Subject: variable frequency drive for 22 kW motors

Hello,

We build control cabinets for makers of conveyors and mixers, and want a three-phase variable frequency drive of our own. It runs one 22 kW motor at a set speed from 3 x 400 V, 50 Hz, at 47 A, and at half as much again for a minute. Some loads are braked hard, so an outside brake resistor must connect to it. A few sites have unearthed mains.

It hangs upright on plates that are already drilled for four M6 screws, 155 mm apart across and 350 mm in height. Drives stand side by side every 200 mm. Each has 420 mm of height and 200 mm of depth in front of the plate, and 150 mm stay free above and below it for air and wires. One fitter lifts it, so 11 kg at most. Cabinet air reaches 40 °C. Power wires are flexible, up to 35 mm², and earth wires 16 mm².

Once wired it must be IP20 and follow IEC 61800-5-1. Its power terminals must fall below 60 V within three minutes of switching off. With a shielded motor cable it must keep to IEC 61800-3 for industrial sites.

Users control it by signal wires or a field bus, and some plug in a keypad. Settings must move from a failed drive to its replacement without a computer. Some users add a safety module later that takes away the motor's torque; leave it a place that is reached from the front. Anything that wears by turning must be changeable with the drive on its plate and the power cables in place.

We need 20,000 a year at a works cost of 350 euros or less. The maker is an electronics assembler. Its final line has hand tools only: nobody there solders, or routes loose wires.

Regards,
Purchasing, cabinet division

# The design

**1. What the brief comes to**

The motor takes 47 A, or about 70 A in overload. Rectified mains gives a link of about 540 V. I estimate 600 W of loss at full load, 480 W of it in the power semiconductors. Heat, the link's choke and 35 mm² wires fill the drive; the control electronics are small.

**2. Keep the main air stream off the boards**

One air stream over everything would be simple, but it would blow cabinet dust over a 540 V board. I put a closed duct at the back, 171 mm wide and 75.5 mm deep, and all boards in front of it. Air enters below, passes the heat sink, then the choke, and leaves at the top.

A single 80 mm fan doesn't fit a duct 75.5 deep. Two 60 x 60 x 38 fans side by side do, and should give about 80 m³/h.

**3. Fins: skived, not cast**

Fins cast with the frame would save a part. At 62 mm high and 1.1° of draft a side, each grows 2.4 mm thicker toward its root. With a 1.5 mm tip and a 3 mm gap at the root, only 24 fit in 165 mm.

Skiving gives 42 fins, 1 mm thick at 4 mm pitch. Their area is 42 x 2 x 62 x 150 mm = 0.78 m². At about 25 W/m²K, with air that warms by 19 K, the base rises about 34 K. The fins end 1.5 mm from the duct's rear plate, so little air goes round them.

**4. A link that doesn't ring with the mains**

Eight 390 µF, 500 V cans, two in series, give 780 µF. With a choke of about 0.9 mH they ring near 190 Hz. That lies between the 100 Hz of unbalanced mains and the rectifier's 300 Hz. Half the inductance would ring near 270 Hz, too close to 300.

The choke has 42 turns of 5 x 2 mm copper on an EI 108 core with a 36 mm stack. Its current density is 47 A / 10 mm² = 4.7 A/mm², which suits the fans' air. Twice the stack would need a coil about 106 mm deep in a 75.5 mm duct, and would add 2.1 kg of steel against the mass limit.

Each can carries an estimated 5.6 A of ripple. It is rated for 5.2 A in air of 85 °C and 6.8 A at 60 °C. So a third, slower fan stirs the air round the cans.

Left alone, the cans would stay charged long after switching off. Four 16 kΩ resistors in series across the link empty them, and the middle of the four is joined to the middle of the cans. Each is rated for 5 W, and gives off 1.1 W at 540 V and 2.4 W at 780 V.

**5. One power board instead of busbars**

Busbars between separate modules would need many joints made by hand. The cost aim decides for one board, 172 x 323 mm. It carries the semiconductor module, cans, filter, current sensors and both power terminals.

The module is 17 mm high and sits on the sink through a window in the frame, so the board's posts end at that height. The board then lies 13.5 mm in front of the frame's deck, which a 0.5 mm polycarbonate film covers. The module's screws are reached through 12 mm holes in the board.

**6. Terminals for 35 mm² wire**

Ring lugs need crimping on site and wider poles. I use rising cages at 15 mm pitch that open to 9.3 x 10 mm. An M5 screw at 3.8 N·m pulls with 4 to 5.6 kN, depending on its friction.

Each terminal has five poles: three phases, plus link or brake resistor. An open throat is not finger-safe. The link and brake poles often stay unwired, and the motor's poles can be live when a cabinet is tried out before its motor is connected. So a break-out guard closes each of the ten throats until the fitter wires that pole.

**7. Fans that come out without loose wires**

- The duct fans sit in a tray with two finger latches. It slides down out of the duct, and their plugs ride on it and mate as it goes home.
- The stirring fan sits on a small front cover, freed with a screwdriver. Its plug is carried on the cover too.

This serves both the user's fitter and the final line.

**8. Earth, noise and unearthed mains**

The bare aluminium frame is the common earth. It has a clamp for each earth wire and a plate for the motor cable's shield. A ring choke with film capacitors filters the mains. The filter's path to earth runs through one M4 screw, on a post with a 5 mm ceramic bush. On unearthed mains the fitter pulls off the relay plug, which stands before that screw, and takes the screw out from the front.

**9. Control in a unit of its own**

The control unit, about 60 x 122 mm, hooks into the housing at the right, with one screw. It has push-in plugs and a bay for the keypad. Settings live in a small plug-in memory module. A slot and a six-pole socket wait for the safety module. Until it comes, a cap with a brass bridge closes the two torque channels.

**10. The frame: one casting**

Folded steel needs a cheaper tool, but 12 board posts, four choke posts and two earth seats would then be separate parts. At 20,000 a year the cost aim favours one A380 die casting. All its cast shapes draw in one direction, so the die needs no slides.

**Making**

- Chassis: die-cast, then 24 holes tapped.
- Heat sink: 6063, skived, faced and tapped.
- Duct plate and shield plates: stamped galvanised steel, 0.8 to 1.5 mm.
- Housing, covers, fan tray: PC-ABS V0 mouldings with drafted walls and snaps.
- Terminal bodies and bases: PA6-GF30 V0, welded by ultrasound.
- Terminal bars: stamped copper. Cages: stamped steel, case-hardened.
- Choke: stamped laminations; a one-piece PPS-GF40 bobbin, since the coil runs hot.
- Filter ring: three windings threaded by hand, before the final line.
- Bought: power module, capacitors, sensors, relays, fans, plugs, spacers, standard screws.

**Assembly**

1. Set the sink on the chassis's two pegs and screw it on. Screw the choke in from behind.
2. Stick on the insulating film and fit the sleeve for the choke's leads.
3. Paste the sink and lay on the finished power board. Screw down module, board and choke leads.
4. Add spacers, interface board and capacitor holder. Snap the housing over four barbs.
5. Fit the filter's earth screw, earth clamps, shield plate and the safety module's blanks.
6. Close the duct behind; slide in the fan tray and latch the front cover.
7. Put in the signal cables' shield plate, hook the control unit in over it, and screw both down. Add plugs and memory module.

**Check**

- Fixing, 155 x 350 mm, M6: met.
- 200 mm pitch: met, 180 wide.
- Height 420: met, 381 from the shield plate's tabs to the lugs.
- Depth 200: met, 165.
- Mass 11 kg: estimated at 8 to 9.2 kg; to be weighed.
- 47 A in air of 40 °C: to be tested. The airflow and the 34 K are estimates.
- Overload for a minute: to be tested, and the weakest point. I estimate choke peaks of 97 to 112 A, at the edge of saturation. The choke's inductance at 112 A must be measured before release; if it falls too far, the core or its gap must change. On stiff mains the control software must damp the link, by letting the motor's power rise and fall with the link's voltage; this isn't in the model yet.
- Brake resistor and unearthed mains: the resistor is met, by two poles. The earth screw frees the filter on unearthed mains, but the insulation must still be proved for an earth fault, with 400 V from the other phases to earth.
- Wires of 35 and 16 mm²: not yet shown. A flexible 35 mm² conductor measures up to 9.2 mm and the cage 9.3 mm, so the cage's tolerance must be settled. One of 16 mm², up to 6.3 mm, must flatten into about 5 mm beside the earth clamp's screw; to be tried.
- IP20 once wired: to be tested with the 12 mm test finger. The slots in the duct's outlet are 8 mm wide, and the hole to the filter's earth screw is 9 mm. Break-out guards close the throats of all poles that are not yet wired. A pole whose guard is gone is not finger-safe if its wire is taken out again; this stays open until a stopper for such throats is designed.
- IEC 61800-5-1: to be tested.
- Below 60 V in three minutes: to be tested. The four bleed resistors, 64 kΩ on 780 µF, take 128 s from 780 V, and 154 s with 20% more capacitance.
- IEC 61800-3: to be tested.
- Signal wires, field bus, keypad, settings, safety module: places met, by a 16-pole plug, a 3-pole plug, the bay, the memory module and the front slot. The keypad and the safety module themselves aren't in the model yet.
- Fan change on the plate: to be tested. The tray needs about 100 mm free below and comes down behind the motor's wires, which may hinder it if they are stiff; its way out past them must be worked out on a wired drive. A signal cable may have to be pushed off the front cover.
- Final line without soldering or loose wires: met, if the fan tray and the front cover arrive with their fans fitted.
- 20,000 a year at 350 euros: not costed. Prices and the filter's winding time must be worked out before tools are ordered. The casting, the single board and the snaps serve it; the hand-threaded filter works against it.

design.py (build123d, millimetres) builds the pieces and their assembly, and ends with product, the parts list, where each made piece names the folder of its shop programs. Its other words: bodies: what moves as one, the first standing still; joins: how the copies of a body hold; joints: a tree, each at 0 in the pose drawn; stops: copies that meet at the end of a range; couples: gears, screws, belts and cables; order: each copy with the way it comes from, and how far; show: about six seconds of the product at work; stands: false if it is held, hung or bolted down; mounted: what a wall, door or bench holds; comes_out: pulls right out; limbs: a latch, tab or flap that bends as part of its piece; yearly: how many are made in a year; spec: the ratings, loads, sizes and flows of such a product; drives: what moves each axis; tools: tool points with their payload; harnesses: wires and cables with their ends, holds and runs, cut to length. Part 1 of 6:

FILE: design.py
"""Cabinet frequency drive, 22 kW, 3 x 400 V, IP20. It hangs on a plate at y = 0."""

import math
from functools import cache

from build123d import *


# A pair (a, b) is a span along the axis that ends its name; a name ending in _AT gives places (x, z).
FAR, OVER = 500, 1                          # beyond the piece; how far a cut runs out, or a boss into its wall
EVERYWHERE, SIDES = (-FAR, FAR), (-1, 1)
FORE, AFT, UP, DOWN = (0, -1, 0), (0, 1, 0), (0, 0, 1), (0, 0, -1)
STANDING, HANGING = (Align.CENTER, Align.CENTER, Align.MIN), (Align.CENTER, Align.CENTER, Align.MAX)
PLAY, SNUG = 0.3, 0.1                       # between mouldings; under a catch
PRESS = 0.04                                # a press fit in plastic
BARB, BARB_LAND = 0.7, 0.5                  # how far a snap catches; the flat on its crest
HOOK_WIDE, HOOK_THICK, HOOK_NOSE = 8, 1.2, 3
RAMP = 40                                   # how far the catch face leans on a hook that is pulled out again
DRAFT, RIB_DRAFT = 1, 0.5
ROOT_R, SMALL_R, SHARP = 0.8, 0.5, 10       # inside corners, and the least angle that makes one
PUNCH_R, EDGE_BREAK = 1, 0.3
PITCH = {3: 0.5, 4: 0.7, 5: 0.8}            # ISO metric coarse
CLEAR = {3: 3.4, 4: 4.5, 5: 5.5}
CLINCH, CLINCH_HOLE, CLINCH_SHANK, CLINCH_BODY = 5, 6.4, 0.9, (8.7, 2)   # an M5 clinch nut
PAN_HEAD = {3: (5.6, 2.4), 4: (8, 3.1), 5: (9.5, 3.7)}        # ISO 7045
CROSS_RECESS = (1.1, 0.3, 0.5, 0.22)        # mouth, bottom, depth and width, by the thread's size

# ---- Main sizes
HALF = 90
BOTTOM, TOP = 27, 360
SEAM, FRONT = -77, -165

# ---- Chassis
CAST_OUT, CAST_IN, CAST_BOSS, CAST_PIN = 0.6, 1.1, 2, 3.5   # draft
CAST_WALL, CAST_R, STEP_R = 4.5, 1.5, 1
DECK_Y, DECK_WINDOW_R = (-79.5, -83), 3
DUCT_HALF = 85.5
WALL_END, WALL_END_Z, WALL_RAMP = -7.5, (47, 345), ((-4, 39), (-5.5, 351.7))   # between foot and lug the side walls stand off the plate
RECESS_HALF, RECESS_INSIDE = 87.2, 82.8
RECESS_Z = ((37, 71), (320.5, 351))
TOP_WALL_END, BOTTOM_WALL_END = -65.5, -72.5
CATCH_RIB_X, CATCH_RIB_Z = 80, (32, 38)     # the fan carrier latches on it
MOUNT_X, MOUNT_Z, MOUNT_SLOT = 77.5, (18, 368), 6.5   # four M6 screws at 155 x 350
LUG_X, LUG_Z, LUG_R, LUG_THICK, LUG_RIM = 65.5, (352, 381), 8, 4, 3
LUG_HOOD, LUG_GUSSET, LUG_SHOULDER, LUG_FLOOR = -7, -13, 374, 361.2
FOOT_Z, FOOT_TOP, FOOT_TOE, FOOT_GUSSET, FOOT_MOUTH, FOOT_R = 8, 25.5, -11, -25, 7, 3
RAIL_X, RAIL_Z, RAIL_LIP = 64.5, 350, (62, 354.5)     # the inner rail from the deck to the lug, and the corner of its lip
RAIL_SLOT_X, RAIL_SLOT_Z, RAIL_BEVEL = (71.5, 83.5), (349, 360.2), (4, 6)
RAIL_CORE = (70.5, 355.5)                   # the corner of the pocket between the rails
TAB_Z, TAB_HIGH, TAB_END = (51, 334.5), 26, -70
TAB_WINDOW_Y, TAB_WINDOW_HIGH, TAB_BARB, TAB_BARB_HIGH = (-80.5, -75), 16.5, 1.2, 15.5
EARTH_AT = ((60.5, 351.5), (-60.5, 35.5))   # mains earth, motor earth
EARTH_SEAT, EARTH_RIM, EARTH_WIDE, EARTH_SILL, EARTH_WALL = -87, -99.5, 25, 7.5, 3
EARTH_BOSS, EARTH_CORE, EARTH_POCKET, EARTH_POCKET_AT = 9, 3.5, (5, 6), (7.7, 5)   # behind the seat
IT_AT, IT_BUSH = (81, 347.5), 5
POST_D, CHOKE_POST_D, CHOKE_RIB, DUCT_BOSS = 8, 9.5, (3, 14), 6.5
POST_CORE, POST_CORE_DEEP = 5.5, (8, 19)    # in the choke's posts and the duct plate's bosses
BANK_X, BANK_Z, BANK_PITCH, BANK_ROWS = (-67, -34, 5), 231, 38, ((-1, 0, 1, 2), (-0.5, 0.5), (-0.5, 0.5))   # the link capacitors stand in three columns
BANK_AT = (sum(BANK_X[1:]) / 2, BANK_Z)
BOARD_SCREW_AT = ((-80, 58), (-39, 56), (51, 37.5), (79, 140), BANK_AT, (-52, 340), (41, 331))
SPACER_AT = ((34.5, 273), (80, 314), (34.5, 200), (80, 200))      # the first takes the control unit's screw
DUCT_SCREW_AT = [(s * 80.5, z) for s in SIDES for z in (77, 302)]
SHIELD_SCREW_X, SHIELD_SCREW_Y, SHIELD_SEAT = (-25, 52), -78, 26.5
SHIELD_PAD, SHIELD_BOSS_Z = 9, 42
THREAD_DEEP = {3: 8, 4: 9, 5: 10}

# ---- Heat sink and power module
SINK_Z, SINK_BASE, SINK_THREAD, SINK_RUNOUT = (84, 234), 12, 9.6, 2.5
FIN_COUNT, FIN_PITCH, FIN_HIGH, FIN_THICK = 42, 4, 62, 1      # 0.78 m2: 480 W raise the base about 34 K in 80 m3/h of air
SINK_WIDE = (FIN_COUNT - 1) * FIN_PITCH + FIN_THICK
SEAT_WIDE, PASTE = 63, 0.1
SINK_SCREW_AT = [(s * 70, z) for s in SIDES for z in (SINK_Z[0] + 10, SINK_Z[1] - 10)]
SINK_PEG_AT = [(s * 55, z) for s, (_, z) in zip(SIDES, SINK_SCREW_AT)]        # two cast pegs locate it to the board's posts
SINK_PEG, SINK_PEG_HOLE, SINK_SPOT, DRILL_POINT = (3.7, 3), (4.2, 5), 5.2, 140
MODULE_Z, MODULE_SIZE, MODULE_HIGH, MODULE_FLANGE = 144, (122, 62), 17, 6.5   # 17 mm package
MODULE_HOLES, MODULE_CORNER, MODULE_LID, MODULE_R, MODULE_GAP = (110, 50), 12.5, (94, 52, 1.5), 4, 2
MODULE_SCREW_AT = [(s * MODULE_HOLES[0] / 2, MODULE_Z + t * MODULE_HOLES[1] / 2) for s in SIDES for t in SIDES]
MODULE_ROW, MODULE_GRID, MODULE_PIN = 29.2, 3.81, (1, 0.8)
# The pins of terminals 1 to 24, as on an EconoPIM 3
MODULE_PINS = ([[((4 * pole + k - 10.5) * MODULE_GRID, -MODULE_ROW) for k in (0, 1)] for pole in range(6)]                      # L1, L2, L3, U, V, W
               + [[(15.5 * MODULE_GRID, k * MODULE_GRID) for k in pins] for pins in ((-2.5, -1.5), (2.5,), (3.5,))]             # brake, thermistor
               + [[(k * MODULE_GRID, MODULE_ROW)] for k in (11, 10, 9, 8, 7, 4, 3, -1, -2, -6, -7)]                             # emitters and gates
               + [[(k * MODULE_GRID, MODULE_ROW) for k in (-10, -11)]]                                                          # rectifier plus
               + [[(-15.5 * MODULE_GRID, (3 * pole + s / 2) * MODULE_GRID) for s in SIDES] for pole in (1, 0, -1)])             # link plus, rectifier minus, link minus

# ---- Link choke on an EI 108 core of IEC 60740
EI, EI_STACK, EI_GAP = 108, 36, 4.5
TONGUE, LEG, WINDOW = EI / 3, EI / 6, EI / 2
CHOKE_X, CHOKE_Y, CHOKE_Z = 4, -60, 240     # the core's middle, front face and lower edge
CHOKE_HOLES = [(s * (EI - LEG) / 2, v) for s in SIDES for v in (LEG / 2, LEG + WINDOW + EI_GAP + LEG / 2)]
CHOKE_SCREW_AT = [(CHOKE_X + u, CHOKE_Z + v) for u, v in CHOKE_HOLES]
BOBBIN_BORE, BOBBIN_WALL, BOBBIN_LONG, COIL_BUILD = TONGUE + 0.4, 1.5, WINDOW - 0.6, 14
COIL_STRIP, COIL_WRAP, COIL_MARGIN = (5, 2), 0.5, 4.7         # over margin and cheek it is 7 from the copper to the core
BOBBIN_R, BOBBIN_CHEEK, BOBBIN_CHEEK_R = 2, 70.4, 6
COIL_BORE, COIL_ROOM = BOBBIN_BORE + 2 * BOBBIN_WALL, BOBBIN_LONG - 2 * BOBBIN_WALL
COIL_Y, COIL_Z = CHOKE_Y + EI_STACK / 2, CHOKE_Z + LEG + BOBBIN_LONG / 2
LEAD_X, LEAD_Z, LEAD_PITCH, LEAD_WIDE, LEAD_THICK, LEAD_REACH = 27, 292, 20, 14, 1, (-7, 10.5)
LEAD_TANG, LEAD_BEND, LEAD_TIP, LEAD_TIP_ANGLE = 6.5, 0.85, 2.1, 75
LEAD_AT, COIL_TAIL_Z = [(LEAD_X + s * LEAD_PITCH / 2, LEAD_Z) for s in SIDES], 301.5
SLEEVE_WALL, SLEEVE_FLANGE, SLEEVE_BACK, SLEEVE_ROOM = 1.6, 1.2, -77.5, (LEAD_REACH[0], 16)   # of the moulding that lines the deck's window
LEAD_WINDOW, LEAD_WINDOW_R, LEAD_WINDOW_AT = (38, 27), 2.5, (LEAD_X, LEAD_Z + sum(SLEEVE_ROOM) / 2)

# ---- Fans (60 mm frame, holes at 50) and air duct
FAN, FAN_HOLES, FAN_BORE, FAN_HUB, FAN_RING = 60, 50, 57.5, 27, 62
FAN_CORNER, FAN_HOLE, FAN_FLANGE, FAN_STRUT, FAN_MOTOR, FAN_SHAFT, FAN_BEARING = 4, 4.3, 4, (3, 2.5), 23, 3, 3.05
BLADES, BLADE_THICK, BLADE_TWIST, BLADE_GAP = 7, 1.8, 45, 1
GUARD_RINGS, GUARD_PITCH, GUARD_GAP, GUARD_SPOKE, GUARD_RIB = 3, 7, 5.2, 3.5, (1.2, 2.5)   # 26 MPa under a finger's 50 N
FAN_SEAT, FAN_SEAT_CORE, FAN_PEG = 6.5, (3.2, 3.5), 3
DUCT_FAN_X, DUCT_FAN_Y, DUCT_FAN_Z, DUCT_FAN_DEEP = (-31, 31), -38.25, 30, 38
FAN_SEATS = [(x + s * FAN_HOLES / 2, DUCT_FAN_Y + t * FAN_HOLES / 2) for x in DUCT_FAN_X for s in SIDES for t in SIDES]
STIR_FAN_X, STIR_FAN_Y, STIR_FAN_Z = -7.5, -130.5, (132, 157)
CARRIER_HALF, CARRIER_WALL, CARRIER_R, CARRIER_FLOOR_Z, CARRIER_TOP = 79.5, 2, 3, (25.4, 27.2), 58   # a 10 mm socket passes under the floor
CARRIER_EAR, CARRIER_BEVEL = -13, 13.5      # ears and bevelled corners pass the heads of the lower mounting screws
CARRIER_RIB, CARRIER_RIB_X, CARRIER_RIB_Y, CARRIER_STOP_X = 1.6, (75.5, 63), (-58, -25), 83.5   # ribs guide it in the inlet, and stop under the catch ribs
CARRIER_LATCH, CARRIER_LATCH_ROOT, CARRIER_SLIT = (14, 3), 52, 1.5
CARRIER_TAB_X, CARRIER_TAB_END, CARRIER_TAB_ROOM = 67, 19, 4
CARRIER_CATCH, CARRIER_BARB = 37.5, (12, 7, 1.3)
FAN_HOOK_X, FAN_HOOK_PITCH, FAN_HOOK_Z, FAN_HOOK_THICK, FAN_HOOK_WINDOW = 61.4, 27, DUCT_FAN_Z + DUCT_FAN_DEEP + SNUG, 2.4, 4
DUCT_PLATE_Y, DUCT_PLATE_THICK, DUCT_PLATE_BEND, DUCT_PLATE_Z = -4, 0.8, 1, (BOTTOM, 338)
DUCT_PLATE_HALF, DUCT_PLATE_NECK, DUCT_PLATE_WINGS = 85, RECESS_INSIDE - 1, (RECESS_Z[0][1] - 2, RECESS_Z[1][0] + 2)
DUCT_PLATE_TONGUE = (63.5, 40)              # between the feet: its half width, and where it ends
SKIRT_Z, SKIRT_END, SKIRT_RELIEF = (86, 293), -14, 2
SKIRT_LINE = [(s * (DUCT_PLATE_HALF - DUCT_PLATE_THICK / 2), y) for s in SIDES for y in (DUCT_PLATE_Y + DUCT_PLATE_THICK / 2, SKIRT_END)[::s]]
DUCT_SEAL = (124, 4, 3.2)                   # squeezed by 33%, or 27 to 40% at the tolerances
DUCT_PLATE_LINE = [*[(DUCT_PLATE_Y + DUCT_PLATE_THICK / 2, z) for z in DUCT_PLATE_Z], (DECK_Y[0] + 3, DUCT_PLATE_Z[1])]
GUARD_SLOT, GUARD_SLOT_X, GUARD_SLOT_Y, GUARD_SLOT_R = 8, [k * 10.5 for k in range(-7, 8)], (-9.5, -72.5), 2
FAN_SOCKET_AT, FAN_PLUG_Y = ((-67.3, 62), (67.3, 62), (39, 141)), -62          # the plugs enter their sockets as the carrier, or the cross cover, slides home
FAN_PIN, FAN_PIN_X, FAN_PIN_BEND, FAN_PIN_TIP = 0.8, (-2.5, 0, 2.5), 0.8, 54
FAN_PLUG, FAN_PLUG_Z, FAN_PLUG_COLLAR, FAN_PLUG_COLLAR_Z, LEAD_IN = (8.2, 4.4), (43, 60), 1, (47, 48.5), 0.7
SOCKET_SIZE, SOCKET_Z, SOCKET_WALL, SOCKET_ROOF, SOCKET_ROOM = (11.2, 7.4), (52, 63.2), 1.4, 2.4, 1
SOCKET_WINDOW = (SOCKET_SIZE[0] + 2 * PLAY, SOCKET_Z[1] - SOCKET_Z[0] + 2 * PLAY)
CRADLE_WALL, CRADLE_MOUTH, CRADLE_HOOK, CRADLE_WINDOW = 1.3, 6.8, 5, 3

# ---- Housing
WALL, CORNER_R = 2.5, 2
TERMINAL_FACE, BAY, LOW_BAY = -137.5, -142, -123
RAISED_X, RAISED_Z, RAISED_BEVEL, RAISED_R = 28, (51.5, 336), 4.4, 3
TERMINAL_BLOCK_X, TERMINAL_BEVEL = 50.5, 8
SHELF_Z, SHELF_FOOT, SHELF_SLOPE, LATCH_WELL_X, LATCH_WELL = 339, 335, 20, 69, -120
TOWER_X, TOWER_FACE, TOWER_BEVEL, IT_HOLE, IT_GUIDE_END = 73, -111, 5.5, 9, -100.5
EARTH_WELL, EARTH_RAMP = -99, 6
LOW_BAY_Z = 127
HOOD_X, HOOD_Z, HOOD_R = (-49.5, 48), 62, 2.5
CHEEK_Z = 45
LEDGE_X, LEDGE_Z = 67, (92.5, 102)
SLOT_X, SLOT_KEY, SLOT_FLOOR = 76, (79, 43.5), -92
SOCKET_WELL_X, SOCKET_WELL = 78, -117.5
NOTCH_X, NOTCH_Z = (60.5, 73), (33.3, 36.5)
# The steps in its front: x, z and floor. Their outlines are given at the seam, and open toward the front by the draft.
STEPS = (((RAISED_X, FAR), EVERYWHERE, BAY),                                    # the control unit's bay
         ((-FAR, LATCH_WELL_X), (RAISED_Z[1], FAR), TERMINAL_FACE),             # the band with the mains terminal
         ((TERMINAL_BLOCK_X, FAR), (SHELF_Z, FAR), TOWER_FACE),                 # the relay plug's shelf
         ((TERMINAL_BLOCK_X, LATCH_WELL_X), (RAISED_Z[1], FAR), LATCH_WELL),    # the well above the control unit
         ((TERMINAL_BLOCK_X, TOWER_X), (SHELF_Z, FAR), EARTH_WELL),             # the earth clamp's well beside the IT screw's tower
         ((RAISED_X, LEDGE_X), (HOOD_Z, LOW_BAY_Z), LOW_BAY),                   # the lower bay, round a ledge and the motor terminal's hood
         ((RAISED_X, FAR), (LEDGE_Z[1], LOW_BAY_Z), LOW_BAY),
         ((HOOD_X[1], FAR), (-FAR, LEDGE_Z[0]), LOW_BAY),
         ((RAISED_X, FAR), (-FAR, LEDGE_Z[0]), TERMINAL_FACE),                  # the band with the motor terminal
         ((HOOD_X[0] + SMALL_R, FAR), (-FAR, RAISED_Z[0]), TERMINAL_FACE),
         ((-FAR, HOOD_X[0]), (-FAR, CHEEK_Z), EARTH_WELL),                      # the motor earth's well
         ((SLOT_X, FAR), (SLOT_KEY[1], LEDGE_Z[0]), SLOT_FLOOR),                # the safety module's slot and socket
         ((SOCKET_WELL_X, FAR), (LEDGE_Z[1], LOW_BAY_Z), SOCKET_WELL))
KEY_STEPS = (((SLOT_KEY[0], FAR), (-FAR, LEDGE_Z[0]), SLOT_FLOOR),              # the slot's key stands between its narrow end and the thermistor plug's notch
             ((NOTCH_X[0], FAR), (-FAR, NOTCH_Z[0]), SLOT_FLOOR),
             (NOTCH_X, (-FAR, NOTCH_Z[1]), SLOT_FLOOR))
KEY_WALL = 1.3                              # leaves the key hollow
ENTRY_Y, ENTRY_WIDE, ENTRY_SINK, ENTRY_JAMB = (-98, -121.5), 79, 3, (4.2, 1.8)
TOWER_WINDOW = (73.4, 12, 1)
VENT, VENT_PITCH = 2.2, 5.3
RAISED_VENT_X, RAISED_VENT_Y, RAISED_VENTS = ((-84.7, -49), (-44, -17.5), (-12.5, 23)), -158.6, 4
TOP_VENT_X, TOP_VENT_Y, TOP_VENTS = ((-85, -50), (-45, -20), (-15, 7), (12, 36.5)), -89.7, (7, 1, 1, 1)
SHELF_VENT_X, SHELF_VENT_Y, SHELF_VENTS = (51.5, 68), -115, 2
LOUVRE, LOUVRE_COUNT, LOUVRE_PITCH, LOUVRE_X, LOUVRE_Y, LOUVRE_Z = 2, 10, 4.9, (22, 27.1), -159, 65
RELEASE_Y, RELEASE_SLOT, RELEASE_PIT, RELEASE_PIT_Z, CAP_NOTCH = -137, (2, 11.5), (2.4, 1.6), 333.4, (2, 4, 6.2)   # in the right flank
SIDE_LABEL_Y, SIDE_LABEL_Z, LABEL_THICK, LABEL_R = (-134.3, -91.3), (264, 328), 0.1, 1
BRACKET_SLOTS = (((31.5, 38), (101.4, 103)), ((42, 51), (100, 103)))
RIB, RIB_HIGH, RIB_Z, RIB_X = 1.4, 8, (87, 116, 170, 280, 308), -42   # behind the raised front
LINK_WINDOW, SPACER_HOLE, HOOK_ROOM = (28, 7), 7.5, 3     # under the control unit

# ---- Cross cover, which holds the stirring fan
CROSS_X, CROSS_Z, CROSS_R = -41.6, (122, 161.5), 3
WING_X, WING_Z = 54, (134, 154)
CROSS_GAP = 0.15                            # half the seam
CROSS_STOP, CROSS_STOPS = 1.5, (((-44.6, -39.6), (128, 155.5), 7, FRONT), ((40, 48), WING_Z, 4, BAY))   # x, heights, width, face
LATCH_THICK, LATCH_DEEP, LATCH_ROOT, LATCH_GRIP, LATCH_BARB, LATCH_CATCH = 1.8, 15, 0.8, 2, 5, 1.4   # they let go at 14 and 11 N, strained by 1.3%
CROSS_LATCHES = ((-1, -45.2, 142.2, 12, FRONT), (1, 55, 144, 9.5, BAY))   # side, outer face, height, width, face that it lies in
LATCH_SPAN, LATCH_THROAT, LATCH_TAB, LATCH_NOTCH = 6, 1.8, (1, 3.6), (1.7, 4.6)
STRAP_X, STRAP_Z, STRAP_SLIT, STRAP_SAG = (-23, 7.5), (140.9, 148.7), 1, 2.3
STRAP_THICK, STRAP_PRESS = 1, 0.3           # drawn as moulded: the fan bends the leaf back, with about 13 N
PEG_WINDOWS = ((9.3, (129, 134.7)), (5.2, (155.3, 157.3)))                # width and z, under and over the fan
ARM_WIDE, ARM_THICK, ARM_END, ARM_RIB, ARM_PEG = 6, 1.2, -152.5, (2, 7), (1.6, 4, 0.5)
PEG_CATCH = STIR_FAN_Y - FAN_HOLES / 2 - ARM_PEG[1] / 2
FORK_WIDE, FORK_GAP, FORK_END, FORK_WEB_END = 14, FAN_PLUG[1] + 2 * PLAY, -110.5, -124   # the fork that carries the fan's plug

# ---- Blanks for the safety module
BLANK_X, BLANK_Z, BLANK_WALL, BLANK_STOP_X, BLANK_STOP_Z, BLANK_NOTCH = 86, 34, 1.5, 87.7, (34.5, 38), (4, 3)
BLANK_HOOK_Z, BLANK_SEAT = (53, 73), (2, 10)
CAP_X, CAP_Z = (78, 85.2), (102.2, 126.4)
CAP_FOOT, CAP_FOOT_Z, CAP_FIN, CAP_FIN_Z = 1.8, (104.4, 124.2), (3, 1.2), (105.2, 123.4)
CAP_GROOVE, CAP_GROOVE_Y = (0.7, 1.8, 9), -134.5
CAP_HOOK, CAP_SLIT = 1, (0.8, 8)
CAP_HOOK_Z = [z - s * (BLANK_WALL - CAP_HOOK) for s, z in zip(SIDES, CAP_Z)]
SAFETY_AT, SAFETY_POLES, SAFETY_SOCKET_HIGH = (sum(CAP_X) / 2, sum(CAP_Z) / 2), 6, 8.5
BRIDGE_THICK, BRIDGE_PRONG, BRIDGE_POINT = 0.6, (0.7, 6), (0.3, 0.8)
CAP_RIB, CAP_RIB_DEEP, CAP_RIB_GRIP = 1, 10, 0.4

# ---- Power terminals, 35 mm2: X along the row, Y toward the wire, Z up from the board
POLES, POLE_PITCH = 5, 15
POLE_X = [(k - (POLES - 1) / 2) * POLE_PITCH for k in range(POLES)]
TERMINAL_AT, TERMINAL_TURN = ((-4.5, 341), (6.5, 46)), (0, 180)      # mains, motor
TERMINAL_LONG, TERMINAL_MOUTH, TERMINAL_BACK = POLES * POLE_PITCH + 1, 15.5, -13
TERMINAL_BASE, TERMINAL_STEPS, SCREW_TOWER = 1.4, (22.5, 33.2, 39), (11, 10.2)
TERMINAL_WAIST, TERMINAL_ROOF, SCREW_LIP = 13.6, 1.5, (6.9, 2.3)           # the test finger of IEC 60529 enters the lip by 2
FUNNEL_WIDE, FUNNEL_Z, FUNNEL_END, FUNNEL_SLOPE = POLE_PITCH - 1.5, (2.6, 21), 7, 12
TERMINAL_CORE, TERMINAL_CORE_DEEP, TERMINAL_PEG = 2.4, 8.5, 2.5
TERMINAL_CORE_AT = [(x + POLE_PITCH / 2, 8.6) for x in POLE_X[:-1]]
THROAT_GUARD = (5.5, 1.2, 2, 1.8)               # its width, that of its two necks, their length, and its thickness
CAGE_SIZE, CAGE_WALL, CAGE_BEND, CAGE_TRAVEL = (13.3, 10), 2, 1.3, 10      # it opens to 9.3 x 10 for a flexible wire of 9.2 or a DIN 46228 ferrule of 8.7
CAGE_LAP, CAGE_SEAT = 0.3, 0.37             # between its two ends; left where its bends meet the bar's edges
BAR_WIDE, BAR_THICK, BAR_TOP, BAR_LEG, BAR_PIN, BAR_TAIL = 9, 2, 16, -10, 2.4, -4.5
BAR_HOOD, BAR_FORK = 2, 2.4
BAR_TIP, BAR_TAPER_Y = 8.5, (-6.5, -5.5)    # where it lies in the cage
BAR_PINS = [(x + s * (BAR_WIDE - BAR_PIN) / 2, BAR_LEG) for x in POLE_X for s in SIDES]
CAGE_WINDOW = (BAR_TOP - BAR_THICK - CAGE_TRAVEL - CAGE_SEAT, BAR_TOP + CAGE_SEAT)
CAGE_ROOF = 2 * CAGE_WALL + CAGE_LAP
APRON_WIDE, APRON_Y, APRON_TIP = 6.5, CAGE_SIZE[1] / 2 + CAGE_BEND + CAGE_WALL / 2, -6.5   # it rises with the cage, and shuts the entry under it
APRON_GROOVE, APRON_GROOVE_Y = APRON_WIDE + 2 * PLAY, (CAGE_SIZE[1] / 2 - OVER, APRON_Y + CAGE_WALL / 2 + PLAY)   # its way through body and base
APRONS, APRON_SLOT = [(x, APRON_Y) for x in POLE_X], (8, 3, 1)             # length, width and corner radius of its slot in the power board
CLAMP_SCREW, CLAMP_SCREW_LONG, CLAMP_HEAD, CLAMP_CROSS, CLAMP_SLOT = 5, 17, (7.6, 3.5), (4.8, 1.2, 2.3), 1.2
CAGE_THREAD = ("z", (0, 0), CAGE_WINDOW[1] + CAGE_ROOF, -CAGE_ROOF, CLAMP_SCREW)

# ---- Boards
POWER_Y = (DECK_Y[0] - MODULE_HIGH, DECK_Y[0] - MODULE_HIGH - 2)
POWER_HALF, POWER_Z = 86, (32, 355)
STIR_PLUG_Y = POWER_Y[1] - SOCKET_Z[1]      # where the heights of the stirring fan's plug and header start
POWER_NOTCH_AT, POWER_BAY = ((-44, 51), (56.5, 42), (72.5, 97)), ((45, 76.5), 337)   # inner corners of the lower notches; the upper one
THIN_BOARD, LONG_SPACER, SHORT_SPACER, SPACER_FLATS, SPACER_STUD = 1.6, 35, 7, 5.5, 8
SPACER_THREAD, SPACER_FLOOR = 3, 2
INTERFACE_Y = (POWER_Y[1] - LONG_SPACER, POWER_Y[1] - LONG_SPACER - THIN_BOARD)
INTERFACE_X, INTERFACE_Z = (29, 85), (192, 331.5)
SHEET_THICK, SHEET_GAP, BOARD_R = 0.5, 1.5, 1.5
SHEET_FACE = DECK_Y[1] - SHEET_THICK
LINK_CAP_AT = [(x, BANK_Z + k * BANK_PITCH) for x, rows in zip(BANK_X, BANK_ROWS) for k in rows]
LINK_CAP, CAP_BEAD, CAP_VENT, CAP_LUG = (35, 60), (5, 1.2), 20, (1.5, 0.8, 4)   # diameter and length; the bead that seals it; its vent; a snap-in pin
HOLDER_WALL, HOLDER_DEEP, HOLDER_X, HOLDER_PEG, HOLDER_VENT, HOLDER_PLAY = 1.5, 8, (-81, 19), 6, 22, 0.6
HOLDER_BORE = LINK_CAP[0] + 1 + HOLDER_PLAY   # the cans are sold as diameter +1, length +-2: the holder slides on the housing's pegs to suit
HOLDER_Y, HOLDER_PEG_AT, HOLDER_WEBS = POWER_Y[1] - LINK_CAP[1], (BANK_AT, (-50, BANK_Z + 1.5 * BANK_PITCH)), (32, 14)
TWO_PINS = [(0, -5), (0, 5)]                # of a link capacitor or a varistor
FILTER_AT, FILTER_CORE, FILTER_BASE, FILTER_PLATE = (-19, 298.5), (45, 30, 20), 4, 2
FILTER_CASE, FILTER_FLOOR, FILTER_BEND = (48.4, 26.6), 2.5, 4          # the wire stretches 24% round the case's edges
FILTER_RIM, FILTER_WEB, FILTER_FOOT = 56.6, 2, 3
FILTER_WIRE, FILTER_BUILD, FILTER_COIL, FILTER_SECTOR, FILTER_ANGLES = 2.5, 2.7, 17, 100, (72, 192, 312)
FILTER_HIGH = FILTER_CORE[2] + 2 * FILTER_FLOOR
FILTER_MIDDLE = FILTER_BASE + FILTER_BUILD + FILTER_HIGH / 2
# A winding's two wires start outside the ring and end inside it: radius, and angle from the winding's middle
FILTER_TAILS = [((d + s * FILTER_BUILD) / 2, angle) for d, s, angles in zip(FILTER_CASE, (1, -1), ((-16, -7), (16, 36))) for angle in angles]
FILTER_PINS = [(r * math.cos(math.radians(a + turn)), r * math.sin(math.radians(a + turn))) for a in FILTER_ANGLES for r, turn in FILTER_TAILS]
GRID = 2.54
HEADER_PIN, HEADER_REACH, CONTACT_PRESS = 0.64, 5.5, 0.02
SAFETY_PINS, SAFETY_NETS = [(0, (k - (SAFETY_POLES - 1) / 2) * GRID) for k in range(SAFETY_POLES)], "+5V STO_B GND GND STO_A +24V"
LINK_AT, LINK_PAIRS, CONTROL_LINK_AT, CONTROL_PAIRS, LINK_SOCKET_HIGH = (57, 200), 13, (60, 304), 10, 7
LINK_PINS, CONTROL_PINS = ([((k - (pairs - 1) / 2) * GRID, s * GRID / 2) for k in range(pairs) for s in SIDES] for pairs in (LINK_PAIRS, CONTROL_PAIRS))
LINK_NETS = "+24V +24V GND CHARGE TEMP FAULT PWM_WL PWM_VL PWM_UL PWM_BRAKE PWM_WH PWM_VH PWM_UH +5V STALL3 GND VLINK STALL1 IU IV IW STALL2 FAN PTC +5V GND"
CONTROL_NETS = "+24V +24V +24V +24V GND GND COMMAND GND ANSWER GND RUN GND READY GND RESET GND GND GND GND GND"
LEAD_TAIL, LEAD_PLAY, CASE_R = 3.5, 0.3, 1
BAR_HOLE, MODULE_HOLE, SNAP_IN_HOLE, VARISTOR_HOLE, CHARGE_HOLE, FLYING_HOLE, HEADER_HOLE, FAN_PIN_HOLE = 3.4, 1.5, 2, 1.3, 1.1, 1.2, 1, 1.3
MODULE_SCREW_HOLE = 12                      # lets screw and washer through
BOARD_HOLE = {3: 3.2, 4: 4.3, 5: 5.3}
WASHER = (5.3, 11, 1.2)                     # DIN 6796 M5
LOCK_WASHER = (4.3, 8, 0.5, 11)             # DIN 6798 A M4: bore, outside, thickness, teeth
# Leaded parts on the power board: body, pins (x, y, diameter), places (x, z, turn)
LEADED = {
    "Mains capacitor": ((13, 31.5, 24), [(0, s * 13.75, 0.8) for s in SIDES], [(68, z, 90) for z in (272, 286, 300)]),
    "Earth capacitor": ((10, 18, 16), [(0, s * 7.5, 0.8) for s in SIDES], [(62.5, z, 90) for z in (318.5, 329.5)]),
    "Snubber capacitor": ((13, 31.5, 24), [(0, s * 13.75, 0.8) for s in SIDES], [(-69, MODULE_Z, 0)]),
    "Current sensor": ((22, 14, 16.7), [(3.3 + s * (k - 2) * GRID, s * 2.5 * GRID, 1) for s in (1, -1) for k in range(5)]
                       + [(-9.4, (k - 1.5) * 0.75 * GRID, 0.5) for k in range(4)], [(21.5 + 28 * k, 86, 0) for k in (-1, 0, 1)]),
    "Charge relay": ((16, 30.4, 25.2), [(-6.2, -13.8, 1.5), (-6.2, 13.8, 1.5), (5.8, 12, 0.8), (5.8, -10, 0.8)], [(43, 240, 0), (60, 240, 180)]),
    "Supply fuse": ((6.3, 32, 6.3), [(0, s * 14, 0.8) for s in SIDES], [(-80.5, 123, 0)]),
    "Bleed resistor": ((13, 9, 25), [(s * 2.5, 0, 0.8) for s in SIDES], [(-35, z, 0) for z in (71, 82, 93, 104)]),   # in series across the link
}
VARISTOR_AT, VARISTOR_DISC, VARISTOR_AXIS = [(x, 342) for x in (-81, -72, -63)], (22, 8), 13
CHARGE_AT, CHARGE_DISC, CHARGE_AXIS = [(77.5, z) for z in (222, 245)], (17, 7.5), 13   # two PTC discs charge the link; they stand 4.5 over the board, and 5 or more from all other plastic

# ---- Flyback transformer, 36 W at 70 kHz and 55 W while the fans start: 120 turns give 1.3 mH, and 0.28 T at the limit of 1.33 A
FLYBACK_AT, FLYBACK_AXIS = (-70, 81), 10.5
EF_SIZE, EF_WINDOW, EF_LEG, EF_GAP = (25, 12.55, 7.2), (17.9, 8.95), 7.25, 1   # core E 25/13/7 of IEC 63093-8, AL 91 nH
SPOOL_BORE, SPOOL_WALL, SPOOL_CHEEK, SPOOL_ROOM = 7.5, 0.9, 17.4, 15.6
SPOOL_RAIL, SPOOL_RAIL_Z, SPOOL_FOOT, SPOOL_SLOT, SPOOL_OUTER_SLOT_Z = (26, 3.6), (3.2, FLYBACK_AXIS - SPOOL_BORE / 2 - 0.1), 1.2, 2.2, 5
FLYBACK_PIN, FLYBACK_PIN_LONG, FLYBACK_PIN_HEAD = 0.8, 9, (1.2, 0.5)
FLYBACK_PITCH, FLYBACK_ROW, FLYBACK_LOOP = 5, 10, 0.6
FLYBACK_PINS = [(k * FLYBACK_PITCH, s * FLYBACK_ROW) for s, row in ((1, range(-2, 3)), (-1, (2, -2))) for k in row]   # the last two only hold it on the board
# Reinforced insulation: pins and core count as live. The secondary leaves by flying leads, which are stripped only where they enter the board, 10 or more from all of them
FLYING_AT, FLYING_SLOTS, FLYING_BEND = [(14, -21.5 - 3 * k) for k in range(3)], (3, 2, -3), 2.5
# From the inside out. The primary's two halves enclose the triple-insulated windings, which leaves about 27 uH of leakage
FLYBACK_BUILD = {"inner primary": 0.65, "barrier": 0.1, "secondary": 1.95, "gate winding": 0.45, "tape": 0.1, "outer primary": 0.65, "wrap": 0.1}
FLYBACK_MARGIN = dict.fromkeys(("outer primary", "wrap"), 1.6)         # keeps 4 from the drain's tail
FLYBACK_ENDS = {"inner primary": {1: -3, 2: 2.5}, "outer primary": {0: -7, 1: -2}, "gate winding": {3: 6.6, 4: 7}}   # pin: where its tail passes the rail
FLYBACK_WIRE = {"inner primary": 0.28, "outer primary": 0.28, "gate winding": 0.25, "secondary": 0.8}

# ---- Control unit
UNIT_BACK = INTERFACE_Y[1] - SHORT_SPACER
UNIT_X, UNIT_Z, UNIT_WALL = (28.3, 88.9), (213.2, 335), 1.5
UNIT_FRONT, UNIT_EDGE, UNIT_CROWN_X = -164, -161.3, (33.5, 78)
POD_FLOOR, POD_Z, POD_SLOPES = -153, (238.2, 285.8), (2, 27)   # the bay for a keypad, and the angles of its two walls
SCOOP_R, SCOOP_CENTRE = 19, (58.7, -172.4, 241)
UNIT_SCREW_AT, UNIT_SCREW_WINDOW = SPACER_AT[0], 8
UNIT_SCREW_BOSS, UNIT_SLEEVE = 8.6, (6, 3)  # a brass sleeve on the board passes the boss, and takes the screw's load
SHIELD_THICK = 1
BASE_Y = (UNIT_BACK - SHIELD_THICK, UNIT_BACK - SHIELD_THICK - UNIT_WALL)
CONTROL_Y = (BASE_Y[0] - UNIT_SLEEVE[1], BASE_Y[0] - UNIT_SLEEVE[1] - THIN_BOARD)
CONTROL_X, CONTROL_Z = (30.6, 86.6), (217.3, 330.9)
CONTROL_PEG, CONTROL_PEG_AT = 3, ((82, 278), (46, 242))
CONTROL_BOSS, CONTROL_PEG_LONG, CONTROL_KEEPER = 6.5, 2.2, (5, 3.6)
UNIT_HOOKS = ((-1, 31.6, 226.5), (1, 85.2, 226.5), (-1, 31.6, 322), (1, 85.2, 322))   # side, outer face, height
UNIT_HOOK_NOSE, UNIT_BARB, UNIT_SLIT = 2.5, 0.6, 18
UNIT_RAMPS = (RAMP, 0, RAMP, RAMP)          # the second hook locks, and is freed through the housing's flank
UNIT_SNAP_X, UNIT_SNAP_Y, UNIT_SNAP = (34.3, 83), (-157.5, -159.5), (3, 1.4)
FRONT_LABEL_X, FRONT_LABEL_Z = (34, 77), (295, 333)
DIAG_AT, DIAG_SIZE, DIAG_WALL, DIAG_HIGH = (58.2, 269), (32, 6.6), 0.8, 4.4
DIAG_PINS = [((k - 5.5) * GRID, 0) for k in range(12)]
MEMORY_AT, MEMORY_SIZE, MEMORY_WALL, MEMORY_GRIP = (76.8, 251), (8, 16.6), 1, (5, 12)
MEMORY_WINDOW, MEMORY_LABEL = (9.2, 17.8), (4.6, 13)
MEMORY_KEY = (2.4, 1.5, 1)                                                     # width, reach and thickness of the lug that keys it
MEMORY_Z = (PLAY, CONTROL_Y[1] - POD_FLOOR)                                    # over the control board
MEMORY_BOARD, MEMORY_SEAT = (5.7, 14.3, 0.8), MEMORY_Z[1] - MEMORY_WALL
MEMORY_PLUG_AT, MEMORY_SOCKET_HIGH = (MEMORY_AT[0], 247.4), 2.6
MEMORY_STRIP, MEMORY_PIN, MEMORY_FORK = (4, 3), (0.4, 3), (0.2, 0.9)
MEMORY_GAP = MEMORY_SEAT - MEMORY_BOARD[2]
MEMORY_PINS, MEMORY_NETS = [(k * GRID / 2, s * GRID / 4) for k in (-1, 0, 1) for s in SIDES], "+3V3 SDA GND GND GND SCL"
POD_POCKET_X, POD_POCKET_Z, POD_SLOT = ((35.5, 48.2), (67.8, 80.6)), (282.8, 285.5), ((50, 66.2), (238.6, 240.8))
SPRING_WIDE, SPRING_LONG, SPRING_THICK, SPRING_BEND = 5.4, 16.4, 0.3, 0.6
SPRING_FOOT, SPRING_CREST, SPRING_TIP, SPRING_WINDOW = 6.6, (4.4, 6), 3.2, (5.7, 17.8)
FLAP_X, FLAP_Z, FLAP_GAP, FLAP_NOTCH, FLAP_NICK = (30.3, 41.2), (222, 233.4), 0.5, (4.3, 2.8), (3.2, 1.2)
FLAP_CATCH, FLAP_SEAT, FLAP_PLAY = -153.5, (3, 5, 1), 0.15
FLAP_HOOK, FLAP_HOOK_NOSE, FLAP_HOOK_PITCH, FLAP_BARB = (2.4, 1.1), 2.2, 6.7, 0.5
LAMPS = ((78.8, 324.8, 1.6), (78.8, 321.7, 1.6), (78.8, 232.5, 3), (78.8, 228.8, 3))   # x, z, diameter
LAMP_FOOT, PIPE_WEB, PIPE_TAPER, PIPE_PROP = -148.9, 1.2, (0.6, 4), (2, -4.5)  # the light pipes end over their LEDs; a prop's diameter and place
HUMP_X, HUMP_Y, HUMP_SIZE, TIE_SLOT = (40.6, 76.6), (-147, -157.5), (4, 1.8), (1.5, 5.5)
DIMPLE_Z, DIMPLE_R, DIMPLE_DEEP, POCKET_DEEP, POCKET_WALL = 259, 15, 0.3, 2, 1
SIGNAL_SHIELD_X, SIGNAL_SHIELD_Z, SIGNAL_SHIELD_FACE, SIGNAL_SHIELD_STEP = (39.5, 84.9), 164.7, -146, (200.5, 203.5)
SHIELD_TAIL_X, SHIELD_SHOULDER, SHIELD_EYE, SHIELD_R = 52, 219.2, (4, 5), 2
SHIELD_WINDOW, SHIELD_WINDOW_Z, SHIELD_WINDOW_PITCH, SHIELD_LIP, SHIELD_BEND = 15, (167, 181.7), 24, 0.8, 1.2
SHIELD_TONGUE, SHIELD_TONGUE_LINE = 9.4, ((0, 166.5), (0, 168.5), (1.6, 176.7), (0.4, 178.7))   # its width; its rise and z
SHIELD_COLLAR, SHIELD_COLLAR_HIGH, SHIELD_COLLAR_AT = 4, 1.1, (sum(SIGNAL_SHIELD_X) / 2, 187.7)  # tapped M4, for a drain wire's lug

# ---- Push-in plugs: middle of the mating face, body, pitch
BUS_PLUG, BUS_BODY, BUS_PITCH = (58.2, -154.5, 335), (15.7, 18, 15.5), 5.08
RELAY_PLUG, RELAY_BODY, FINE_PITCH = (78.2, -125, 334.5), (10.4, 11.4, 13), 3.5
SIGNAL_PLUG, SIGNAL_BODY = (57.1, -154.1, 213), (29.7, 12.6, 13.3)
THERMISTOR_PLUG, THERMISTOR_BODY = (67.2, -107.5, 42), (7, 6, 10)   # for the motor's thermistor
PUSHER_AT, PUSHER_TRAVEL = [(k * BUS_PITCH, v) for v in (-2.6, 2.6) for k in (-1, 0, 1)], 2
PUSHER, PUSHER_PROUD, PUSHER_SLOT, BUS_ENTRY, BUS_STEP = (4.4, 3.2, 5), 2, (0.8, 0.5), (2.9, 6.6), (9.4, 1)
PLUG_RELIEF, BUS_GROOVE, BUS_PIT, BUS_PIT_Z, SIGNAL_PIT = 0.8, (1.2, 5), (2.2, 1.2), (1.6, 6), (1.8, 1.4)
RELAY_STEP, RELAY_BEVEL, RELAY_ENTRY_X = (-3.9, 6.5), (-1.5, 10), 2
PLUG_NOSE, WIRE_ENTRY = 7, (2.4, 9)
BUS_HEADER_FRONT, SIGNAL_HEADER_FRONT = -156.2, -159.2
SHROUD_WALL, SHROUD_FLOOR, SHROUD_PIN, SHROUD_TAIL, SHROUD_MORE = 1, 3, 1, 2.4, 1.6
TULIP_STRIP, TULIP_CHAMBER, TULIP_PRESS = (1.5, 0.25), (2.6, 1.7, PLUG_NOSE), 0.15   # each leaf presses with 0.8 N
BUS_TAILS, RELAY_TAILS, FINE_TAILS = -8.5, -7, -7.7                 # behind the mating face
TAIL_SIDE, TAIL_HOLE, TAIL_R = {BUS_PITCH: 1, FINE_PITCH: 0.8}, {BUS_PITCH: 1.4, FINE_PITCH: 1.2}, 0.1   # square tails and their holes, as for MSTBA 2,5 and MC 1,5 headers

# ---- Motor shield plate
MOTOR_SHIELD_THICK, MOTOR_SHIELD_Y, MOTOR_SHIELD_X = 1.5, (-71, -102.5, -99.8), (-36, 63.2)
MOTOR_SHIELD_TABS, MOTOR_SHIELD_TAB_HIGH = ((-26.2, -7), (-0.7, 18.5), (31.5, 42.5), (44.8, 50.6), (53, 64.7)), 7.5
MOTOR_SHIELD_EAR, MOTOR_SHIELD_R = (69.6, 17), 2
MOTOR_SHIELD_SLOT, MOTOR_SHIELD_SLOT_X, MOTOR_SHIELD_SLOT_Z = 3, (55, 62), (8, 15)
MOTOR_SHIELD_HOLE, MOTOR_SHIELD_HOLE_AT = 2.5, ((-17.5, 9.5), (9, 9.5))
MOTOR_SHIELD_LINE = list(zip(MOTOR_SHIELD_Y, [SHIELD_SEAT - MOTOR_SHIELD_THICK / 2] * 2 + [-1]))
CLAMP_SIZE, CLAMP_THICK, CLAMP_HIGH, CLAMP_BEND = (18.5, 13), 1.5, 4, 0.8
CLAMP_LIP, CLAMP_LIP_Y, CLAMP_FLARE = (13, 4), 7.3, 45      # a 16 mm2 wire gets under the lip and lifts the saddle


# ---------------------------------------------------------------- Features

def spread(place, pins):
    """Where the pins lie on a board when their part stands at (x, z) or (x, z, turn)."""
    x, z, turn = (*place, 0)[:3]
    c, s = math.cos(math.radians(turn)), math.sin(math.radians(turn))
    return [(x + c * u - s * v, z + s * u + c * v) for u, v, *_ in pins]


def about(middle, size):
    return middle - size / 2, middle + size / 2


def grown(span, by):
    return min(span) - by, max(span) + by


def mid(span):
    return sum(span) / 2


def extent(span):
    return max(span) - min(span)


def sided(side, span):
    return tuple(side * v for v in span)


def lean(depth, angle=DRAFT):
    return abs(depth) * math.tan(math.radians(angle))


def point(axis, u, v, w):
    """w lies along the axis; u and v are the other two coordinates, in the order x, y, z."""
    return Vector(*{"x": (w, u, v), "y": (u, w, v), "z": (u, v, w)}[axis])


def front_plane(y):
    """For a sketch in x and z; it extrudes toward the front."""
    return Plane.XZ.offset(-y)


def side_plane(x):
    """For a sketch in y and z."""
    return Plane.YZ.offset(x)


def level_plane(z):
    """For a sketch in x and y."""
    return Plane.XY.offset(z)


class Outline(BaseSketchObject):
    """A polygon through corners (u, v) or (u, v, radius)."""

    def __init__(self, *corners, mode=Mode.ADD):
        places, runs = [Vector(corner[:2]) for corner in corners], []
        for k, (here, corner) in enumerate(zip(places, corners)):
            radius = corner[2] if len(corner) > 2 else 0
            back, on = (places[k - 1] - here).normalized(), (places[(k + 1) % len(places)] - here).normalized()
            half = math.radians(back.get_angle(on)) / 2
            reach, crown = radius / math.tan(half), radius / math.sin(half) - radius
            runs.append([here + back * reach, here + (back + on).normalized() * crown, here + on * reach] if radius else [here])
        with BuildLine() as edge:
            for run, following in zip(runs, runs[1:] + runs[:1]):
                if len(run) > 1:
                    ThreePointArc(*run)
                if run[-1] != following[0]:
                    Line(run[-1], following[0])
        super().__init__(Face(edge.wire()), mode=mode)


class Patch(Outline):
    """A rectangle over two spans, with a corner radius."""

    def __init__(self, u, v, r=0, mode=Mode.ADD):
        super().__init__((u[0], v[0], r), (u[1], v[0], r), (u[1], v[1], r), (u[0], v[1], r), mode=mode)

class Strip(Outline):
    """The section of bent sheet, from its middle line and its inner bend radius."""

    def __init__(self, line, thick, radius):
        flanks, places = {-1: [], 1: []}, [Vector(*p) for p in line]
        for k, here in enumerate(places):
            come = (here - places[k - 1] if k else places[1] - here).normalized()
            go = (places[k + 1] - here).normalized() if k + 1 < len(places) else come
            across, turn = Vector(-come.Y - go.Y, come.X + go.X) / (1 + come.dot(go)), come.cross(go).Z
            for side, flank in flanks.items():
                p = here + across * (side * thick / 2)
                flank.append((p.X, p.Y, 0 if abs(turn) < 1e-6 else radius if turn * side > 0 else radius + thick))
        super().__init__(*flanks[1], *flanks[-1][::-1])


class Hook(BasePartObject):
    """A snap arm that rises from z = 0. Its barb stands out from the face x = 0, catches an edge at x = play and z = reach, and has a nose for a lead-in."""

    def __init__(self, wide, thick, reach, nose=HOOK_NOSE, barb=BARB, ramp=0, play=PLAY):
        crest, throat, brow, tip = barb + play, reach - lean(play, ramp), reach + lean(barb, ramp), reach + nose
        with BuildPart() as arm:
            with BuildSketch(Plane.XZ):
                Outline((-thick, 0), (0, 0), (lean(reach, RIB_DRAFT), throat), (crest, brow), (crest, brow + BARB_LAND), (0, tip), (lean(tip) - thick, tip))
            extrude(amount=wide / 2, both=True)
            draft(arm.faces().filter_by(Axis.Y), Plane.XY, RIB_DRAFT)
        super().__init__(arm.part)


class Barb(Outline):
    """The section of a barb: u runs from its back to its crest, v from its catch face to the end of its lead-in."""

    def __init__(self, u, v):
        super().__init__((u[0], v[0]), (u[1], v[0]), (u[1], v[0] + math.copysign(BARB_LAND, v[1] - v[0])), (u[0], v[1]))


class Rib(Outline):
    """The section of a drafted rib that stands on v = 0, with a rounded root."""

    def __init__(self, thick, high, angle, r):
        half = [(thick / 2 + r, -r), (thick / 2 + r, 0), (thick / 2, 0, r), (thick / 2 - lean(high, angle), high)]
        super().__init__(*half, *[(-u, *rest) for u, *rest in half[::-1]])


class Post(BasePartObject):
    """A drafted boss that stands on z = 0, with a rounded root; d is taken at its tip."""

    def __init__(self, d, high, angle, r=ROOT_R):
        foot = d / 2 + lean(high, angle)
        with BuildPart() as post:
            with BuildSketch(Plane.XZ):
                Outline((0, -r), (foot + r, -r), (foot + r, 0), (foot, 0, r), (d / 2, high), (0, high))
            revolve(axis=Axis.Z)
        super().__init__(post.part)


class Guide(BasePartObject):
    """A drafted rib that rises from z = 0 along the wall x = 0; its top may slope back to the wall, as a lead-in."""

    def __init__(self, reach, high, sloped):
        with BuildPart() as rib:
            with BuildSketch():
                Patch((-OVER, reach), about(0, CARRIER_RIB))
            extrude_to(high, RIB_DRAFT)
            if sloped:
                split(bisect_by=Plane((-SMALL_R, 0, high), z_dir=(2, 0, 1)), keep=Keep.BOTTOM)
        super().__init__(rib.part)


def tapped_holes(threads, runout=3):
    """Blind threads (axis, place, mouth, depth, size), each with its tap drill so many pitches deeper."""
    with BuildPart() as holes:
        for axis, at, mouth, depth, d in threads:
            with Locations(Plane(point(axis, *at, mouth), z_dir=point(axis, 0, 0, depth))):
                Cylinder(d / 2, abs(depth), align=STANDING)
                Cylinder((d - PITCH[d]) / 2, abs(depth) + runout * PITCH[d], align=STANDING)
    return holes.part


def extrude_to(level, angle=0, mode=Mode.ADD):
    """Extrudes the last sketch up to that coordinate. A positive draft angle narrows it on the way; its flanks stay planes and cones."""
    builder, solids = BuildPart._get_context(), []
    for face, plane in zip(builder.pending_faces, builder.pending_face_planes):
        way = Vector([abs(n) * (level - start) for n, start in zip(plane.z_dir, plane.origin)])
        solid = extrude(face, way.length, way, mode=Mode.PRIVATE).solid()
        flanks = solid.faces().filter_by(plane, reverse=True)
        solids.append(solid.draft(flanks, Plane(plane.origin, z_dir=way), angle) if angle else solid)
    builder.pending_faces, builder.pending_face_planes = [], []
    add(solids, mode=mode)


def cut_to(level, angle=0):
    extrude_to(level, angle, Mode.SUBTRACT)


def root_edges(piece, axis, level):
    """Where bosses rise from the face at that coordinate."""
    return [edge for face in lying_at(piece.faces(), axis, level) for wire in face.inner_wires() for edge in wire.edges()]


def sharp_edges(piece, hollow=True):
    """The inside corners that are still sharp, or else the outside ones."""
    body, normals = piece.solid(), {}
    for face in body.faces():
        for edge in face.edges():
            normals.setdefault(edge, []).append(face.normal_at(edge @ 0.5))
    return ShapeList(edge for edge, n in normals.items() if n[0].get_angle(n[-1]) > SHARP and body.is_inside(edge @ 0.5 + (n[0] - n[-1]) * PRESS) == hollow)


def lying_at(shapes, axis, level):
    """The edges or faces that lie wholly at that coordinate."""
    near = lambda place: abs(axis.direction.dot(place) - level) < 0.001
    return shapes.filter_by(lambda shape: near(shape.center()) and all(near(corner.center()) for corner in shape.vertices()))


# ---------------------------------------------------------------- Chassis and cooling

def chassis_duct():
    """The air duct behind the deck, open at the top, the bottom and the back"""
    (core_x, core_z), (lip_x, lip_z), r = RAIL_CORE, RAIL_LIP, CAST_R
    boss, recess = DUCT_BOSS / 2 + lean(DUCT_PLATE_Y - DECK_Y[0], CAST_IN), RECESS_Z[1][0] - CAST_WALL
    bosses = [corner for (x, z), below in zip(DUCT_SCREW_AT[2:], (RECESS_INSIDE, DUCT_HALF))
              for corner in ((below, z - boss, r), (x - boss, z - boss, boss), (x - boss, z + boss, boss), (DUCT_HALF, z + boss, r))]
    with BuildPart() as duct:
        # Up the side wall: the catch rib, two bosses for the duct plate, the upper recess, and the pocket between the rails
        with BuildSketch(front_plane(DECK_Y[0])):
            Outline((0, 0), (DUCT_HALF, 0), (DUCT_HALF, CATCH_RIB_Z[0], r), *[(CATCH_RIB_X, z) for z in CATCH_RIB_Z], (RECESS_INSIDE, CATCH_RIB_Z[1], STEP_R),
                    *bosses, (DUCT_HALF, recess, STEP_R), (RECESS_INSIDE, recess),
                    (RECESS_INSIDE, core_z, r), (core_x, core_z, r), (core_x, RAIL_Z), (RAIL_X, RAIL_Z), (RAIL_X, FAR), (0, FAR))
            mirror(about=Plane.YZ)
        extrude_to(OVER, -CAST_IN)
        # The lips of the rails, the low walls across outlet and inlet, the bosses for the motor shield and the feet are left standing
        with BuildSketch(front_plane(DECK_Y[0])):
            Outline((lip_x, FAR), (lip_x, lip_z), (RAIL_X, lip_z, STEP_R), (RAIL_X, RAIL_Z), (core_x, RAIL_Z), (core_x, FAR))
            mirror(about=Plane.YZ)
        cut_to(LUG_GUSSET, CAST_IN)
        with BuildSketch(front_plane(DECK_Y[0])):
            Patch((-LUG_X, LUG_X), (TOP - CAST_WALL, 2 * FAR))
        cut_to(TOP_WALL_END, CAST_BOSS)
        with BuildSketch(front_plane(DECK_Y[0])) as wall:
            Patch((0, FAR), (-FAR, BOTTOM + CAST_WALL))
            Patch((CATCH_RIB_X, FAR), (-FAR, mid(CATCH_RIB_Z)))
            mirror(about=Plane.YZ)
            for x in SHIELD_SCREW_X:
                Patch(about(x, SHIELD_PAD), (BOTTOM, SHIELD_BOSS_Z), 2 * r)
            fillet(wall.vertices().group_by(Axis.Y)[1], r)
        cut_to(BOTTOM_WALL_END, CAST_IN)
        with BuildSketch(front_plane(-LUG_THICK)):
            Patch((RAIL_X, FAR), (-FAR, FOOT_TOP))
            mirror(about=Plane.YZ)
        cut_to(OVER, CAST_BOSS)
        fillet(lying_at(duct.edges(), Axis.Y, DECK_Y[0]), ROOT_R)
        fillet([edge for edge in lying_at(duct.edges(), Axis.Y, -LUG_THICK) if abs(edge.center().X) > DUCT_HALF], ROOT_R)
    return duct.part
